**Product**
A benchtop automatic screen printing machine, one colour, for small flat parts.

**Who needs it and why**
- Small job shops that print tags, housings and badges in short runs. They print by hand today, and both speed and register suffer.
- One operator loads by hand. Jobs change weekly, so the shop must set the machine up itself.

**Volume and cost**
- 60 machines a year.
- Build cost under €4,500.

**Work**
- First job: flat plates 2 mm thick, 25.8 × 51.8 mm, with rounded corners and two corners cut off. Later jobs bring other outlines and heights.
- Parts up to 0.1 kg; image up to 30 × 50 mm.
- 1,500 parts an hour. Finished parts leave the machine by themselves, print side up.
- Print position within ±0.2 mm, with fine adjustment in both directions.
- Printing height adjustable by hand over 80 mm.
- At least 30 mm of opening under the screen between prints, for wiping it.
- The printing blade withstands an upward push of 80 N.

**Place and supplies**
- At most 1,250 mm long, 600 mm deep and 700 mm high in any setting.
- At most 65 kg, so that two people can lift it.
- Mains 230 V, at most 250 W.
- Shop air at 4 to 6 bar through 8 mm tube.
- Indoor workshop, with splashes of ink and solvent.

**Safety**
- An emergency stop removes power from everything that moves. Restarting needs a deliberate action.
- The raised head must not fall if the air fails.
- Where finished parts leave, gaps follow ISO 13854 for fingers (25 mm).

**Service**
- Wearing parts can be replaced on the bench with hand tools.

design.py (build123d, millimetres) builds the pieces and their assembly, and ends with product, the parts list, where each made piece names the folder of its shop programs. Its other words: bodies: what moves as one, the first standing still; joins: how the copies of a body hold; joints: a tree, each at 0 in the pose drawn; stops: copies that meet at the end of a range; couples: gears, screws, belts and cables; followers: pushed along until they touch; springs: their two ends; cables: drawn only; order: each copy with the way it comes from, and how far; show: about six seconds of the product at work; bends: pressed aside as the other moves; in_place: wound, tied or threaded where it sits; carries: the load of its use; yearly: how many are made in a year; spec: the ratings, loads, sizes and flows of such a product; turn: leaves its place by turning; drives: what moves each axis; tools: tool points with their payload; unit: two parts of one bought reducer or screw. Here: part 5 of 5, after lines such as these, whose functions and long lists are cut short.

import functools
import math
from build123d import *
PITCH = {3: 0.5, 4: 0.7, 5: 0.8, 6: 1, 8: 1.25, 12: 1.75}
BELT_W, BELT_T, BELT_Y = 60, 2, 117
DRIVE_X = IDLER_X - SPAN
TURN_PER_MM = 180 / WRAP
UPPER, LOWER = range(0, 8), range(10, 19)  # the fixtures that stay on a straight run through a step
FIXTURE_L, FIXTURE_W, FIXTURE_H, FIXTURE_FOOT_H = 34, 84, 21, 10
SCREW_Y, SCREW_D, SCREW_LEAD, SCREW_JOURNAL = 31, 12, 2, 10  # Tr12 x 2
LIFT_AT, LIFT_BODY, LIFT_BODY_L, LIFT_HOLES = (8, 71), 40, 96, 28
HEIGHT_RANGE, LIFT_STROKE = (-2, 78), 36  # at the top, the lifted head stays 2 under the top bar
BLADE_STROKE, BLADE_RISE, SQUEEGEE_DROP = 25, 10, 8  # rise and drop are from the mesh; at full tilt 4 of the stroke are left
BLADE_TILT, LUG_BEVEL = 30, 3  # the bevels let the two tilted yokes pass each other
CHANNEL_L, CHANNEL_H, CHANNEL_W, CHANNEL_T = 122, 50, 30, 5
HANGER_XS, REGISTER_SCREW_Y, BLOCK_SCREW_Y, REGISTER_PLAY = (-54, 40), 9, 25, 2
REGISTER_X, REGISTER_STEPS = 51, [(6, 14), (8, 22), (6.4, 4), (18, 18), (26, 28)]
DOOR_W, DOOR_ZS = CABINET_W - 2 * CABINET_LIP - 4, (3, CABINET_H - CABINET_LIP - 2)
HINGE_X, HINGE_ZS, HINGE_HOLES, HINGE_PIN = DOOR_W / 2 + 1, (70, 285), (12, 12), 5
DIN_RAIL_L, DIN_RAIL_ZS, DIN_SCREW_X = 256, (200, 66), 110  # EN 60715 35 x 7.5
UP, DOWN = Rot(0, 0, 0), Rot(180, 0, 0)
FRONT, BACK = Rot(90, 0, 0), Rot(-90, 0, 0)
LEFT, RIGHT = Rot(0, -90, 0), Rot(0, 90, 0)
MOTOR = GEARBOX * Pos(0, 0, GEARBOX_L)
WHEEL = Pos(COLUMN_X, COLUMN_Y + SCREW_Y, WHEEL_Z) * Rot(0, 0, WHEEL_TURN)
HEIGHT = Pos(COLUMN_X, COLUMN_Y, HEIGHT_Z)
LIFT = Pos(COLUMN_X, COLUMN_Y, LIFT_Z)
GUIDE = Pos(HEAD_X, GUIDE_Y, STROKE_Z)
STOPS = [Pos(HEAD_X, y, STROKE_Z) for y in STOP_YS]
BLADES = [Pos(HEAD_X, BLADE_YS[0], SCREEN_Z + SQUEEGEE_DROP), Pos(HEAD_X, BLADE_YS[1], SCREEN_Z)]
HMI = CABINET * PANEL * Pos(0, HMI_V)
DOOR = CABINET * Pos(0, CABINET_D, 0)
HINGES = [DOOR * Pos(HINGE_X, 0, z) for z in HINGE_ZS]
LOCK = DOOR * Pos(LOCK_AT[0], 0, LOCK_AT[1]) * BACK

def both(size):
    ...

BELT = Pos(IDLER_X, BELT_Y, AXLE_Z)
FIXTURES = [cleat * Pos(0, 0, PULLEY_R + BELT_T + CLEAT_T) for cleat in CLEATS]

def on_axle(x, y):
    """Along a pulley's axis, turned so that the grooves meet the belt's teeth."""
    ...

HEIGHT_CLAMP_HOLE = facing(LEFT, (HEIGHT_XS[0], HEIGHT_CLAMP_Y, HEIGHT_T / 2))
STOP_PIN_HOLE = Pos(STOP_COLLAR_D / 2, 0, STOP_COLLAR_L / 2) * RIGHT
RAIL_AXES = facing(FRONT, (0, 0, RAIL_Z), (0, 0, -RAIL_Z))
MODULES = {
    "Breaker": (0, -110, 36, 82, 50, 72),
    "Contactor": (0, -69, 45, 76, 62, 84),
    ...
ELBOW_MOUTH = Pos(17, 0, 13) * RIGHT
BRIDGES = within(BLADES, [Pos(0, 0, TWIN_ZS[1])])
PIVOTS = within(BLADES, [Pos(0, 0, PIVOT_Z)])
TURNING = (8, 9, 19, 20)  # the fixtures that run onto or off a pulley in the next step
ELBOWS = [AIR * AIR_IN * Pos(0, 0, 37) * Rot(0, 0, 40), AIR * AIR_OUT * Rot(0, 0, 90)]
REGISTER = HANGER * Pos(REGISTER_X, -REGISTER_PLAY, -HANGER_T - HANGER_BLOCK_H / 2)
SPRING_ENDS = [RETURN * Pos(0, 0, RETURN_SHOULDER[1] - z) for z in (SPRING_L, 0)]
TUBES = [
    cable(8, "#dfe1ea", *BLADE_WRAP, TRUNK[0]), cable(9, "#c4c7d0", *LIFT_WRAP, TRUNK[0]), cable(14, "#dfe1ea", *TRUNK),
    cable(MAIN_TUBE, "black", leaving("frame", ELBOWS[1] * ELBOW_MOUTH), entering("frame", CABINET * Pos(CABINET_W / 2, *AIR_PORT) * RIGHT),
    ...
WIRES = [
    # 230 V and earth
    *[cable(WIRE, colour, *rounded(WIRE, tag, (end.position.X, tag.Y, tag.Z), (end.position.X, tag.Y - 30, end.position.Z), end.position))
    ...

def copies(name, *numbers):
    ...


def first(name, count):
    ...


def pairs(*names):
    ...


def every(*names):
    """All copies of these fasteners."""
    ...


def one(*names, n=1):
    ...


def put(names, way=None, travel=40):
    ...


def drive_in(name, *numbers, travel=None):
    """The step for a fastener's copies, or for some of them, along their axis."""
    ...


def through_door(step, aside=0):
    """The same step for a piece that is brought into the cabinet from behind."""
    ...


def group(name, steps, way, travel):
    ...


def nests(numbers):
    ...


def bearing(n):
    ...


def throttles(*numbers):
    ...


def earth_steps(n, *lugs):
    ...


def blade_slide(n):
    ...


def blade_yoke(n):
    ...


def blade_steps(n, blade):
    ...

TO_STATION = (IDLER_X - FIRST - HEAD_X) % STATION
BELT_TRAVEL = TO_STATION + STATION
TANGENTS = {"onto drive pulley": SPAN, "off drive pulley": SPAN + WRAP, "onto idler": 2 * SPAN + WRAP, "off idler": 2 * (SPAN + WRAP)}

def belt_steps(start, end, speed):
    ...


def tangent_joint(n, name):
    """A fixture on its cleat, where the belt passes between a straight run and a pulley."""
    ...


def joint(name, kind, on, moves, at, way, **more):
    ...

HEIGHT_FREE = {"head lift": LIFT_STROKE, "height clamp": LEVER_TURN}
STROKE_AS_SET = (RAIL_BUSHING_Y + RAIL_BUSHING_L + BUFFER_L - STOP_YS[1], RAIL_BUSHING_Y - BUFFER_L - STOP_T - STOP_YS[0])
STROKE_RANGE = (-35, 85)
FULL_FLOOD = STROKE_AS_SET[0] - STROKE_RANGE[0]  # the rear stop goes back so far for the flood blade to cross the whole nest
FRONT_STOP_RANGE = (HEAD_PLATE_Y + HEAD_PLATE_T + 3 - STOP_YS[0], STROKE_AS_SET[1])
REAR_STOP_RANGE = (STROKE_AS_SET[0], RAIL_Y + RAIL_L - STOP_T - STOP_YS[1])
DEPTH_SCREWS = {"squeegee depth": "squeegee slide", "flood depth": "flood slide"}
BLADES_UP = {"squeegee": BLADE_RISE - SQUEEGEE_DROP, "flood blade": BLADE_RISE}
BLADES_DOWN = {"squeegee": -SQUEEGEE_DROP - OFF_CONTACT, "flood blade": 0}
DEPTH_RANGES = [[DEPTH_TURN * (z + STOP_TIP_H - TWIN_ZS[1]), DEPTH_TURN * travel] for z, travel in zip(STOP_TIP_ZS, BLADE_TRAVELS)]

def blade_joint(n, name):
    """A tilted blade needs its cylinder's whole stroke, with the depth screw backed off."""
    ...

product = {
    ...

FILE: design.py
    "bodies": {
        "frame": ["Base-1"],
        "drive pulley": one("Drive shaft", "Drive pulley", "Key", "Spacer", "Coupling", "Gearbox output") + first("Bearing inner", 2),
        "motor rotor": one("Motor rotor", "Gearbox input"),
        "idler pulley": one("Idler pulley") + copies("Bearing outer", 3, 4) + first("Idler flange", 2) + every("Flange screw"),
        "upper fixtures": one("Belt upper run") + nests(UPPER),
        "lower fixtures": one("Belt lower run") + nests(LOWER),
        **{f"fixture {name}": copies("Belt cleat", n + 1) + nests([TURNING[n]]) for n, name in enumerate(TANGENTS)},
        "handwheel": one("Lead screw", "Stop collar", "Stop collar pin", "Thrust washer", "Handwheel", "Wheel end washer", "Crank grip", "Crank bolt")
        + every("Hub screw", "Wheel end screw"),
        "height carriage": one("Height plate", "Lead nut", "Lift buffer", "Lift cylinder", "Height bush") + first("Reed switch", 2) + throttles(1, 2)
        + every("Lead nut screw", "Lift cylinder screw", "Anvil screw"),
        "clamp lever": one("Clamp lever"),
        "head": one("Lift block", "Lift piston", "Down stop stud", "Down stop pad", "Guide block", "Stroke cylinder", "Nose spacer", "Nose nut",
                    "Sensor plate", "Hanger plate", "Hanger block", "Return spring") + first("Circlip", 4) + first("Snap ring", 4) + throttles(3, 4)
        + pairs("Lift bushing", "Stroke bushing", "Bushing sleeve", "Proximity switch")
        + every("Lift rod nut", "Down stop nut", "Guide screw", "Guide dowel", "Sensor plate screw", "Sensor screw", "Hanger screw", "Hanger block screw"),
        "register knob": one("Register knob"),
        "screen": one("Screen channel", "Clamp tongue", "Return screw", "Mesh") + pairs("Clamp pad", "Clamp knob", "Clamp stud", "Screen side", "Screen end")
        + every("Register screw", "Channel screw", "Clamp nut"),
        **{name: one("Depth cap", "Depth stud", "Depth knob", n=n + 1) for n, name in enumerate(DEPTH_SCREWS)},
        "blade carriage": one("Head plate", "Stroke piston") + pairs("Traverse rod", "Rod end washer", "Blade cylinder", "Y fitting")
        + throttles(5, 6, 7, 8) + first("Y collar", 6) + every("Traverse rod screw", "Rod end screw", "Stroke rod nut", "Blade cylinder screw"),
        "front stop": one("Front stop", "Stroke buffer", "Stop screw", "Switch target"),
        "rear stop": one("Rear stop") + one("Stroke buffer", "Stop screw", "Switch target", n=2),
        "squeegee slide": blade_slide(1),
        "flood slide": blade_slide(2),
        "squeegee": blade_yoke(1) + one("Squeegee", "Squeegee jaw") + every("Jaw screw"),
        "flood blade": blade_yoke(2) + one("Flood blade") + every("Flood blade screw"),
        "door": one("Door", "Lock barrel", "Lock nut") + pairs("Door leaf") + one("Earth screw", "Earth washer", "Earth nut", "Earth lock nut", n=2)
        + copies("Earth lug", 4) + every("Door leaf screw", "Door leaf nut"),
        "door cam": one("Lock cam"),
    },
    # Screws on the belt, the idler and the head, the jack screws, and the caps and pads on the knobs' studs get medium threadlocker.
    "joins": [
        # MIG stitch welds and tacks under the base, TIG on cabinet, front deck and tray, stud welds for standoffs and studs
        *[["Base-1", copy, "weld"] for copy in every("Cabinet weld nut", "Valve weld nut")],
        *[[nut, pad, "weld"] for nut, pad in zip(every("Foot weld nut"), first("Foot pad", 4))],
        *[[copy, "Base-1", "weld"] for copy in first("Foot pad", 4) + first("Base rib", 2) + one("Tapped strip", "Column pad")],
        *[[copy, "Cabinet shell-1", "weld"] for copy in one("Left wall", "Right wall") + first("Weld standoff", 4)],
        *[[copy, "Right wall-1", "weld"] for copy in first("Weld stud", 4) + every("Frame leaf nut")],
        ["Door stop-1", "Left wall-1", "weld"], ["Side plate-1", "Front deck-1", "weld"],
        *[[prong, copy, "weld"] for prong in first("Tray prong", 2) for copy in one("Tray", "Tray arm")], ["Tray arm-1", "Tray bracket-1", "weld"],
        ["Air grommet-1", "Right wall-1", "snap"], ["Inlet boot-1", "Mains inlet-1", "press"],
        *[[copy, f"Cross beam-{n // 2 + 1}", "press"] for n, copy in enumerate(every("Beam dowel"))],
        *[[copy, ("Drive arm-1", "Idler arm-1")[n // 2], "press"] for n, copy in enumerate(every("Arm dowel"))],
        *[[copy, "Lift block-1", "press"] for copy in every("Guide dowel")], ["Stop collar pin-1", "Lead screw-1", "press"],
        *[[copy, "Drive shaft-1", "press"] for copy in first("Bearing inner", 2)],
        *[[copy, "Idler pulley-1", "press"] for copy in copies("Bearing outer", 3, 4)],
        *[[copy, "Screen channel-1", "press"] for copy in every("Clamp nut")],
        *[[copy, "Mounting plate-1", "press"] for copy in every("Rail nut")],
        ["Coupling-1", "Drive shaft-1", "clamp"], ["Coupling-1", "Gearbox output-1", "clamp"], ["Gearbox input-1", "Motor rotor-1", "clamp"],
        *[[copy, "Column foot-1", "clamp"] for copy in first("Column rod", 2)],
        *[[copy, "Column foot-1", "press"] for copy in every("Column dowel")],
        ["Thrust bush-1", "Top bar-1", "press"], ["Height bush-1", "Height plate-1", "press"],
        *[[copy, "Guide block-1", "glue"] for copy in first("Stroke bushing", 2)],  # retaining compound, cured with the rods in them
        *[[copy, "Lift cylinder-1", "clamp"] for copy in first("Reed switch", 2)],
        *[[f"{ring}-{n + 1}", f"{bushing}-{n // 2 + 1}", "snap"] for ring, bushing in (("Circlip", "Lift bushing"), ("Snap ring", "Stroke bushing"))
          for n in range(4)],
        *[[f"Pivot pin-{n + 1}", f"Pivot bar-{n // 2 + 1}", "press"] for n in range(4)],
        ["Lift buffer-1", "Height plate-1", "glue"], ["Stroke buffer-1", "Front stop-1", "glue"], ["Stroke buffer-2", "Rear stop-1", "glue"],
        ["Switch target-1", "Front stop-1", "glue"], ["Switch target-2", "Rear stop-1", "glue"],
        *[[side, end, "glue"] for side in first("Screen side", 2) for end in first("Screen end", 2)],
        *[["Mesh-1", bar, "glue"] for bar in first("Screen side", 2) + first("Screen end", 2)],
        *[[f"{name}-1", f"DIN rail-{rail + 1}", "clamp"] for name, (rail, *_) in MODULES.items()],
    ],
    "joints": [
        joint("belt index", "hinge", "frame", "drive pulley", on_axle(DRIVE_X, BELT_Y), FRONT),
        joint("belt motor", "hinge", "frame", "motor rotor", MOTOR, FRONT),
        joint("idler", "hinge", "frame", "idler pulley", BELT, FRONT),
        joint("upper run", "slide", "frame", "upper fixtures", FIXTURES[4], LEFT, range=[0, BELT_TRAVEL]),
        joint("lower run", "slide", "frame", "lower fixtures", FIXTURES[14], RIGHT, range=[0, BELT_TRAVEL]),
        *[tangent_joint(n, name) for n, name in enumerate(TANGENTS)],
        joint("handwheel", "hinge", "frame", "handwheel", WHEEL, DOWN, range=[z * 360 / SCREW_LEAD for z in HEIGHT_RANGE], after=HEIGHT_FREE,
              holds_by=["Lead nut-1", "Lead screw-1"]),
        joint("height", "slide", "frame", "height carriage", HEIGHT, UP, range=HEIGHT_RANGE, after=HEIGHT_FREE,
              holds_by=["Height plate-1", "Column rod-2"]),
        joint("height clamp", "screw", "height carriage", "clamp lever", HEIGHT * HEIGHT_CLAMP_HOLE[0], LEFT, pitch=PITCH[6], range=[0, 10 * 360],
              comes_out=True,
              holds_by=["Clamp lever-1", "Height plate-1"]),
        joint("head lift", "slide", "height carriage", "head", LIFT * Pos(*LIFT_AT), UP, range=[0, LIFT_STROKE]),
        joint("register knob", "screw", "head", "register knob", REGISTER, FRONT, pitch=PITCH[8], comes_out=True,
              range=[travel * 360 / PITCH[8] for travel in (-REGISTER_STEPS[1][1], REGISTER_PLAY)], holds_by=["Register knob-1", "Hanger block-1"]),
        joint("register", "slide", "head", "screen", REGISTER, FRONT, range=both(REGISTER_PLAY)),
        joint("print stroke", "slide", "head", "blade carriage", GUIDE, BACK, range=STROKE_RANGE,
              after={"front stop": STROKE_AS_SET[1] - STROKE_RANGE[1], "rear stop": FULL_FLOOD}),
        joint("front stop", "slide", "blade carriage", "front stop", STOPS[0] * RAIL_AXES[0], BACK, range=FRONT_STOP_RANGE,
              holds_by=["Front stop-1", "Traverse rod-1"]),
        joint("rear stop", "slide", "blade carriage", "rear stop", STOPS[1] * RAIL_AXES[0], BACK, range=REAR_STOP_RANGE,
              holds_by=["Rear stop-1", "Traverse rod-1"]),
        *[blade_joint(n, name) for n, name in enumerate(BLADES_UP)],
        joint("squeegee tilt", "hinge", "squeegee slide", "squeegee", PIVOTS[0], LEFT, range=[0, BLADE_TILT],
              holds_by=["Blade yoke-1", "Pivot pin-1"]),
        joint("flood tilt", "hinge", "flood slide", "flood blade", PIVOTS[1], RIGHT, range=[-BLADE_TILT / 2, BLADE_TILT],
              holds_by=["Blade yoke-2", "Pivot pin-3"]),
        *[joint(name, "screw", slide, name, BRIDGES[n], DOWN, pitch=PITCH[5], range=DEPTH_RANGES[n], after=BLADES_UP,
                holds_by=one("Lock ring", "Depth stud", n=n + 1))
          for n, (name, slide) in enumerate(DEPTH_SCREWS.items())],
        joint("door", "hinge", "frame", "door", HINGES[0] * Pos(0, HINGE_PIN), DOWN, range=[0, 110], after={"door lock": 90}),
        joint("door lock", "hinge", "door", "door cam", LOCK, BACK, range=[0, 90], holds_by=["Lock cam-1", "Lock barrel-1"]),
    ],

    "stops": [
        {"joint": "height", "at": HEIGHT_RANGE[0], "between": ["Lead nut-1", "Lead screw-1"]},
        {"joint": "height", "at": HEIGHT_RANGE[1], "between": ["Lead nut-1", "Stop collar-1"]},
        {"joint": "head lift", "at": 0, "between": ["Down stop pad-1", "Anvil screw-1"]},
        {"joint": "register", "at": -REGISTER_PLAY, "between": ["Screen channel-1", "Hanger block-1"]},
        {"joint": "register", "at": REGISTER_PLAY, "between": ["Register screw-1", "Hanger plate-1"]},
        {"joint": "print stroke", "at": STROKE_RANGE[0], "between": ["Stroke buffer-2", "Stroke bushing-1"]},
        {"joint": "print stroke", "at": STROKE_RANGE[1], "between": ["Stroke buffer-1", "Stroke bushing-1"]},
        *[{"joint": name, "at": up - BLADE_STROKE, "between": one("Depth cap", "Blade cylinder", n=n + 1)}
          for n, (name, up) in enumerate(BLADES_UP.items())],
    ],
    "followers": [{"joint": "register", "between": ["Screen channel-1", "Register knob-1"], "toward": -1}],
    "springs": [{"copy": "Return spring-1", "from": ["head", list(SPRING_ENDS[0].position)], "to": ["screen", list(SPRING_ENDS[1].position)]}],
    "bends": [["Mesh-1", "Squeegee-1"], ["Mesh-1", "Blade holder-1"], ["Mesh-1", "Flood blade-1"]],
    "couples": [
        {"follows": "belt motor", "drive": "belt index", "ratio": 3, "between": ["Gearbox input-1", "Gearbox output-1"], "unit": True},
        {"follows": "idler", "drive": "belt index", "between": ["Idler pulley-1", "Drive pulley-1"], "belt": "Belt-1"},
        *[{"follows": f"{run} run", "drive": "belt index", "ratio": 1 / TURN_PER_MM, "between": [f"Belt {run} run-1", "Drive pulley-1"], "belt": "Belt-1"}
          for run in ("upper", "lower")],
        {"follows": "height", "drive": "handwheel", "ratio": SCREW_LEAD / 360, "between": ["Lead nut-1", "Lead screw-1"], "unit": True},
    ],
    # The stepper gives 1.2 N m running and 2 N m holding, times 3 at 95%. Lift (rising) and stroke (pulling) are rated at 5 bar
    # and peak at 6, the blades at their regulator's 4 bar. The head comes down with 62 N of air at 1.5 bar and 41 N of weight.
    "drives": [
        {"joint": "belt index", "by": ["Motor stator-1", "Motor rotor-1"], "rated": 3.4, "peak": 5.7, "speed": 500},
        {"joint": "head lift", "by": ["Lift cylinder-1", "Lift piston-1"], "rated": 245, "peak": 295, "speed": 120},
        {"joint": "print stroke", "by": ["Stroke cylinder-1", "Stroke piston-1"], "rated": 86, "peak": 103, "speed": 300},
        {"joint": "squeegee", "by": ["Blade cylinder-1", "Blade rods-1"], "rated": 40, "peak": 40, "speed": 150},
        {"joint": "flood blade", "by": ["Blade cylinder-2", "Blade rods-2"], "rated": 40, "peak": 40, "speed": 150},
    ],
    "tools": [
        {"on": "Squeegee-1", "at": list(BLADES[0].position), "payload_kg": 0.05},
        {"on": "Fixture-6", "at": list((FIXTURES[5] * Pos(0, 0, FIXTURE_H)).position), "payload_kg": 0.1},
    ],
    # Rails
    #   230 V, 1 A: C14 inlet with a slow 3.15 A fuse in the live core, two-pole C6 breaker, power supply (1 mm2, brown and blue).
    #     Earth runs from the inlet to a stud of its own, on to the base's stud and the rail's earth terminal, and from that to the door's stud.
    #   24 V, 6.25 A, from the supply to three fuses (1.5 mm2):
    #     Control, 1.6 A, to the bridged +24 terminals: PLC 0.25 A, sensors 0.1 A, touch screen 0.2 A, fan 0.1 A, contactor coil 0.13 A.
    #     Motor, 4 A, through a pole of the 9 A contactor: stepper driver 3 A.
    #     Valves, 1 A, through a second pole to the common of the PLC's valve outputs: dump valve 0.13 A, three coils at a time 0.3 A.
    # Stop circuit: emergency stop (NC), power off (NC) and power on (NO) lie in a row with the contactor's coil, and its third pole
    #   bridges power on. Either stop drops motor and valves and dumps the air: the stroke's valve shuts in its centre, so that the
    #   carriage stands, and the check valve holds the head. After power on the soft start fills the cylinders slowly, while the PLC
    #   holds the stroke's flood coil on, so that this cylinder fills too and the carriage creeps to its front end. Then the PLC
    #   waits for the front switch, the pressure switch and start.
    # Belt motor: DM542 driver, step and direction from the PLC, a 4 x 0.75 mm2 lead under the base. It has no brake or encoder.
    # Lift and blades have a 5/2 valve each, the stroke a 5/3 with two coils; their 4 mm tubes run in the spiral wrap.
    #   The lift's coil lowers the head and the valve's spring raises it, so that a stop leaves the check valve shut.
    # Each PLC output has its own return clamp and each input its own +24 and 0 V, so a lead of two or three cores ends at one channel.
    # PLC inputs: head up and down (reed switches), stroke front and rear (proximity switches) and belt home, in the spiral wrap;
    #   the contactor's fourth pole, air pressure, stop and start, in the cabinet. The touch screen has RS-485 from the PLC.
    # Air, 4 to 6 bar: sleeve valve, filter-regulator, lubricator, soft-start and dump valve, manifold with pressure switch.
    #   Squeegee and lowering each have a regulator. All exhausts leave through silencers under the base.
    "cables": TUBES + WIRES,
    "order": [
        put(one("Base")), drive_in("Cabinet weld nut", travel=45), drive_in("Valve weld nut", travel=45),
        put(first("Base rib", 2) + one("Tapped strip", "Column pad"), DOWN, 45),
        *[step for n in range(1, 5) for step in group(f"pad {n}", [put(copies("Foot pad", n)), drive_in("Foot weld nut", n)], DOWN, 45)],
        *[step for n in range(1, 5) for step in group(f"foot {n}", [put(one("Foot sole", "Foot stud", n=n)), put(copies("Foot nut", n), UP, 45)],
                                                      DOWN, 40)],

        *group("cabinet", [
            put(one("Cabinet shell")), put(first("Weld standoff", 4), BACK),
            put(one("Right wall"), RIGHT), put(first("Weld stud", 4), LEFT), through_door(drive_in("Frame leaf nut"), -40),
            *group("left wall", [put(one("Left wall")), put(one("Door stop"), RIGHT)], LEFT, 40),
        ], UP, 40),
        through_door(drive_in("Cabinet screw", 1, 2), 30), through_door(drive_in("Cabinet screw", 3, 4), -30),
        put(one("Fan"), LEFT), drive_in("Fan nut"),
        put(one("Harness gland", "Mains inlet"), LEFT), through_door(put(one("Harness gland nut"), RIGHT)),
        drive_in("Inlet screw"), through_door(drive_in("Inlet nut"), 30), through_door(put(one("Inlet boot"), RIGHT, 20)),
        {"group": "regulator", "steps": [put(one("Squeegee regulator", "Regulator knob")), put(copies("Small fitting", 3, 4), BACK)]},
        through_door(put(["@regulator"], RIGHT), 30), put(one("Regulator nut"), LEFT),
        *earth_steps(1, 1, 2, 3),
        put(one("Air grommet"), RIGHT),
        put(one("Air unit body", "Air unit knob", "Filter element", "Oiler dome", "Oiler cap", "Gauge case", "Gauge bezel", "Gauge dial",
                "Drain cock") + first("Air unit bowl", 2), RIGHT),
        drive_in("Air unit screw", travel=9), drive_in("Air unit nut"),
        put(one("Sleeve valve"), FRONT), put(one("Air elbow", "Air elbow collar"), FRONT), put(one("Air elbow", "Air elbow collar", n=2), BACK),
        put(one("Touch screen", "Touch glass"), HMI), put(first("Panel clip", 2), HMI * DOWN), drive_in("Panel clip screw"),
        *[put([f"Button bezel-{n + 1}", cap], HMI) for n, cap in enumerate(first("Green button", 2) + one("Red button", "Yellow button"))],
        put(["Button bezel-5", *one("Emergency stop", "Key barrel")], HMI),
        through_door(put(copies("Contact block", 1, 3), HMI * DOWN, 20), 5), through_door(put(copies("Contact block", 2, 4, 5), HMI * DOWN, 20)),
        *group("switchgear", [
            put(one("Mounting plate")), drive_in("Rail nut"), put(first("DIN rail", 2) + one("Wire duct"), BACK), drive_in("Rail screw"),
            *[put(one(name), RIGHT, DIN_RAIL_L + 10) for name in MODULES],
            put(one("Plus bridge", "Zero bridge"), BACK),
        ], BACK, 200),
        drive_in("Mounting plate screw"),
        through_door(put(pairs("Base gland"), UP, 15)), put(pairs("Base gland nut"), DOWN, 45), *earth_steps(3, 5),
        *group("lift regulator", [put(one("Lift regulator")), put(copies("Small fitting", 1), RIGHT), put(copies("Small fitting", 2), LEFT)], BACK, 120),
        through_door(drive_in("Valve screw", 3, 4, travel=30), 30),
        *group("manifold", [put(one("Manifold", "Check valve", "Stroke valve") + pairs("Solenoid valve")), put(one("Pressure switch"), LEFT),
                            put(copies("Main fitting", 3), RIGHT)], BACK, 100),
        *group("dump valve", [put(one("Dump valve")), put(copies("Main fitting", 1), RIGHT), put(copies("Main fitting", 2), LEFT)], BACK, 80),
        through_door(drive_in("Valve screw", 1, 2, 5, 6, travel=75)), put(first("Silencer", 3), DOWN, 45),
        {"group": "door", "steps": [
            put(one("Door")), put(one("Lock barrel"), BACK), put(one("Lock nut"), FRONT), put(one("Lock cam"), FRONT),
            *earth_steps(2, 4),
            *[put(one("Frame leaf", "Door leaf", n=n), BACK) for n in (1, 2)], drive_in("Door leaf screw"), drive_in("Door leaf nut"),
        ]},
        {"put": ["@door"], "turn": {"at": list((DOOR * Pos(-DOOR_W / 2, 0)).position), "axis": [0, 0, 1], "angle": 8},
         "path": [[16, 0, 0], [0, 60, 0]]},
        drive_in("Frame leaf screw"),

        *group("conveyor", [
            put(one("Back plate")), put(first("Bracket", 4), BACK), drive_in("Plate screw"), put(bearing(2), FRONT),
            put(first("Motor cheek", 2), BACK), drive_in("Cheek screw"),
            *[step for n in (1, 2) for step in group(f"beam {n}", [put(copies("Cross beam", n)), drive_in("Beam dowel", 2 * n - 1, 2 * n)], FRONT, 40)],
            drive_in("Beam screw"),
            put(one("Belt bed"), UP), drive_in("Bed screw"), put(one("Wear strip"), UP), drive_in("Wear strip screw"),
            put(copies("Deck bearer", 2), UP), put(one("Rear deck"), FRONT, 240), drive_in("Deck screw", 2, 4, 6, 8),
            put(copies("Nip guard", 2), FRONT, 240), drive_in("Guard screw", 3, 4, 7, 8),
            put(one("Drive shaft"), FRONT), put(one("Key"), on_axle(DRIVE_X, 0) * RIGHT, 10),
            put(one("Drive pulley"), FRONT, 90), put(one("Spacer"), FRONT),
            *group("drive arm", [put(one("Drive arm")), put(bearing(1), BACK)], FRONT, 90),
            drive_in("Arm dowel", 1, 2), drive_in("Drive arm screw"),
            *group("idler", [
                put(one("Idler pulley")), put(bearing(3), FRONT), put(bearing(4), BACK),
                put(one("Idler flange"), FRONT), drive_in("Flange screw", 1, 2, 3), put(copies("Idler flange", 2), BACK),
                drive_in("Flange screw", 4, 5, 6),
                put(one("Idler axle"), BACK, 90), put(copies("Spacer", 2), FRONT),
            ], FRONT, 180),
            put(one("Coupling"), BACK),
            *group("gear motor", [
                put(one("Motor plate")), put(one("Gearbox case", "Gearbox output", "Gearbox input"), BACK), drive_in("Gearbox screw"),
            ], BACK, 40),
            drive_in("Motor plate screw"), put(one("Motor stator", "Motor rotor"), BACK), drive_in("Motor screw"),
            # The belt is endless: it is really slipped over the slackened pulleys from the front, before the idler's arm
            {"put": one("Belt", "Belt upper run", "Belt lower run") + first("Belt cleat", 4), "in_place": "wound"},
            put(one("Idler arm"), FRONT, 90), drive_in("Arm dowel", 3, 4), drive_in("Idler arm screw"),
            put(one("Jack washer"), RIGHT), drive_in("Rear jack screw"), drive_in("Front jack screw"),
            put(one("Nip guard"), DOWN), drive_in("Guard screw", 1, 2, 5, 6), put(one("Deck bearer"), UP),
            *group("front cover", [put(one("Front deck")), put(one("Side plate"), FRONT)], FRONT, 90),
            drive_in("Deck screw", 1, 3, 5, 7), drive_in("Side screw"),
            *group("rear rail", [put(copies("Wing rail", 2)), put(one("Home sensor"), BACK), drive_in("Home sensor screw")], UP, 20),
            put(one("Wing rail"), UP), drive_in("Wing rail screw"),
            *[step for run in (UPPER, LOWER, *[[k] for k in TURNING]) for step in (
                put([f"Fixture-{k + 1}" for k in run], FIXTURES[run[0]], 15), drive_in("Fixture screw", *[2 * k + n for k in run for n in (1, 2)]))],
            *group("tray", [put(one("Tray arm")), put(one("Tray bracket"), BACK), put(first("Tray prong", 2), UP), put(one("Tray"), UP)], LEFT, 70),
            drive_in("Tray screw", 1), drive_in("Tray screw", 2),
        ], UP, 130),
        drive_in("Bracket screw"),

        put(one("Column foot"), UP), drive_in("Column screw"), drive_in("Column dowel"), put(first("Column rod", 2), UP),
        drive_in("Foot clamp screw"),
        *group("height carriage", [
            put(one("Height plate")), put(one("Height bush"), UP, 45), put(one("Lift buffer"), UP), put(one("Clamp lever"), LEFT),
            put(one("Lead screw", "Lead nut"), DOWN, 280), drive_in("Lead nut screw"),
            put(one("Stop collar"), UP, 180), put(one("Stop collar pin"), WHEEL * STOP_PIN_HOLE, 25),
            put(one("Lift cylinder", "Lift piston"), DOWN, 70), drive_in("Lift cylinder screw"), drive_in("Anvil screw"),
            drive_in("Lift rod nut", travel=25),
            put(first("Reed switch", 2), DOWN, 100), put(throttles(1), RIGHT), put(throttles(2), RIGHT),
            *group("lift block", [
                put(one("Lift block")), put(first("Lift bushing", 2), UP, 70), put(copies("Circlip", 1, 3), UP, 15),
                put(copies("Circlip", 2, 4), DOWN, 15), drive_in("Guide dowel"),
                *group("down stop", [put(one("Down stop stud", "Down stop pad")), drive_in("Down stop nut", travel=25)], DOWN, 25),
                put(one("Hanger plate"), DOWN), drive_in("Hanger screw"), put(one("Hanger block"), DOWN), drive_in("Hanger block screw"),
                *group("screen clamp", [put(one("Screen channel")), {"put": every("Clamp nut"), "path": [[0, 0, -3], [0, -CHANNEL_W, 0]]},
                                        put(one("Clamp tongue"), BACK), drive_in("Channel screw")], FRONT, 40),
                drive_in("Register screw"), put(one("Register knob"), BACK), put(one("Return spring"), BACK), put(one("Return screw"), BACK),
            ], UP, 240),
        ], UP, 340),
        put(one("Thrust washer"), UP, 50), put(one("Top bar"), UP, 50), put(one("Thrust bush"), UP), drive_in("Top bar screw"),
        put(one("Handwheel", "Crank grip", "Crank bolt"), UP), put(one("Wheel end washer"), UP), drive_in("Wheel end screw"),
        drive_in("Hub screw", 1), drive_in("Hub screw", 2),

        *group("print stroke", [
            put(one("Guide block")), put(pairs("Stroke bushing"), FRONT, 70), put(copies("Snap ring", 1, 3), FRONT, 15),
            put(pairs("Bushing sleeve"), BACK, 50), put(copies("Snap ring", 2, 4), BACK, 15),
            put(one("Stroke cylinder", "Stroke piston"), BACK, 150), put(one("Nose spacer"), FRONT, 130), put(one("Nose nut"), FRONT, 130),
            put(one("Sensor plate"), UP), drive_in("Sensor plate screw"), put(first("Proximity switch", 2), UP), drive_in("Sensor screw"),
            put(first("Traverse rod", 2), FRONT, 180),
            *group("front stop", [put(one("Front stop")), put(one("Stroke buffer", "Switch target"), BACK)], FRONT, 80),
            *group("rear stop", [put(one("Rear stop")), put(one("Stroke buffer", "Switch target", n=2), FRONT)], BACK, 180),
            drive_in("Stop screw"), put(first("Rod end washer", 2), BACK), drive_in("Rod end screw"),
            drive_in("Stroke rod nut", travel=20), put(one("Head plate"), FRONT), drive_in("Traverse rod screw"),
            put(throttles(3), RIGHT), put(throttles(4), RIGHT),
        ], FRONT, 260),
        drive_in("Guide screw"),
        *group("screen", [put(one("Screen side")), put(first("Screen end", 2), RIGHT), put(copies("Screen side", 2), RIGHT), put(one("Mesh"), DOWN)],
               FRONT, 60),
        put(first("Clamp pad", 2), FRONT), *[put(one("Clamp knob", "Clamp stud", n=n), UP, 25) for n in (1, 2)],
        *group("flood unit", blade_steps(2, [put(one("Flood blade"), FRONT), drive_in("Flood blade screw")]), FRONT, 40),
        *group("squeegee unit", blade_steps(1, [put(one("Squeegee"), FRONT), put(one("Squeegee jaw"), FRONT), drive_in("Jaw screw")]), FRONT, 40),
        drive_in("Blade cylinder screw"),
        *[put(copies("Y fitting", n) + copies("Y collar", 3 * n - 2, 3 * n - 1, 3 * n), LEFT) for n in (1, 2)],
    ],
    "show": [
        {"move": {**HEIGHT_FREE, "rear stop": FULL_FLOOD, "print stroke": STROKE_RANGE[0], "squeegee": BLADES_UP["squeegee"]}, "seconds": 0.5},
        *[{"move": move, "seconds": 0.4} for move in ({"handwheel": 360, "register knob": 180}, {"handwheel": 0, "register knob": 0}, {"height clamp": 0})],
        *belt_steps(0, TO_STATION, 80),
        {"move": {"head lift": 0}, "seconds": 0.6},
        {"move": {"squeegee": BLADES_DOWN["squeegee"], "flood blade": BLADES_UP["flood blade"]}, "seconds": 0.3},
        {"move": {"print stroke": STROKE_AS_SET[1]}, "seconds": 0.8},
        {"move": {"head lift": LIFT_STROKE, "squeegee": BLADES_UP["squeegee"], "flood blade": BLADES_DOWN["flood blade"]}, "seconds": 0.6},
        {"move": {"print stroke": STROKE_RANGE[0]}, "seconds": 0.7},
        *belt_steps(TO_STATION, BELT_TRAVEL, 80),
        {"move": {"head lift": 0}, "seconds": 0.6},
    ],
    "carries": [{"on": ["Wear strip-1"], "newtons": 130}],
    "spec": {"grams": 57500, "volts": 230, "watts": 250, "mates": [["Motor plate-1", "NEMA 23"]],
             "work": [{"drive": "handwheel", "by": "hand", "out": "height", "travel": 80, "newtons": 60}],
             "loads": [{"on": "Squeegee jaw-1", "newtons": 80, "way": [0, 0, 1]}],
             "flows": [{"of": "air", "bar": 6, "bore": 5,
                        **{end: list((elbow * ELBOW_MOUTH * Pos(0, 0, -3)).position) for end, elbow in zip(("in", "out"), ELBOWS)}}]},
}
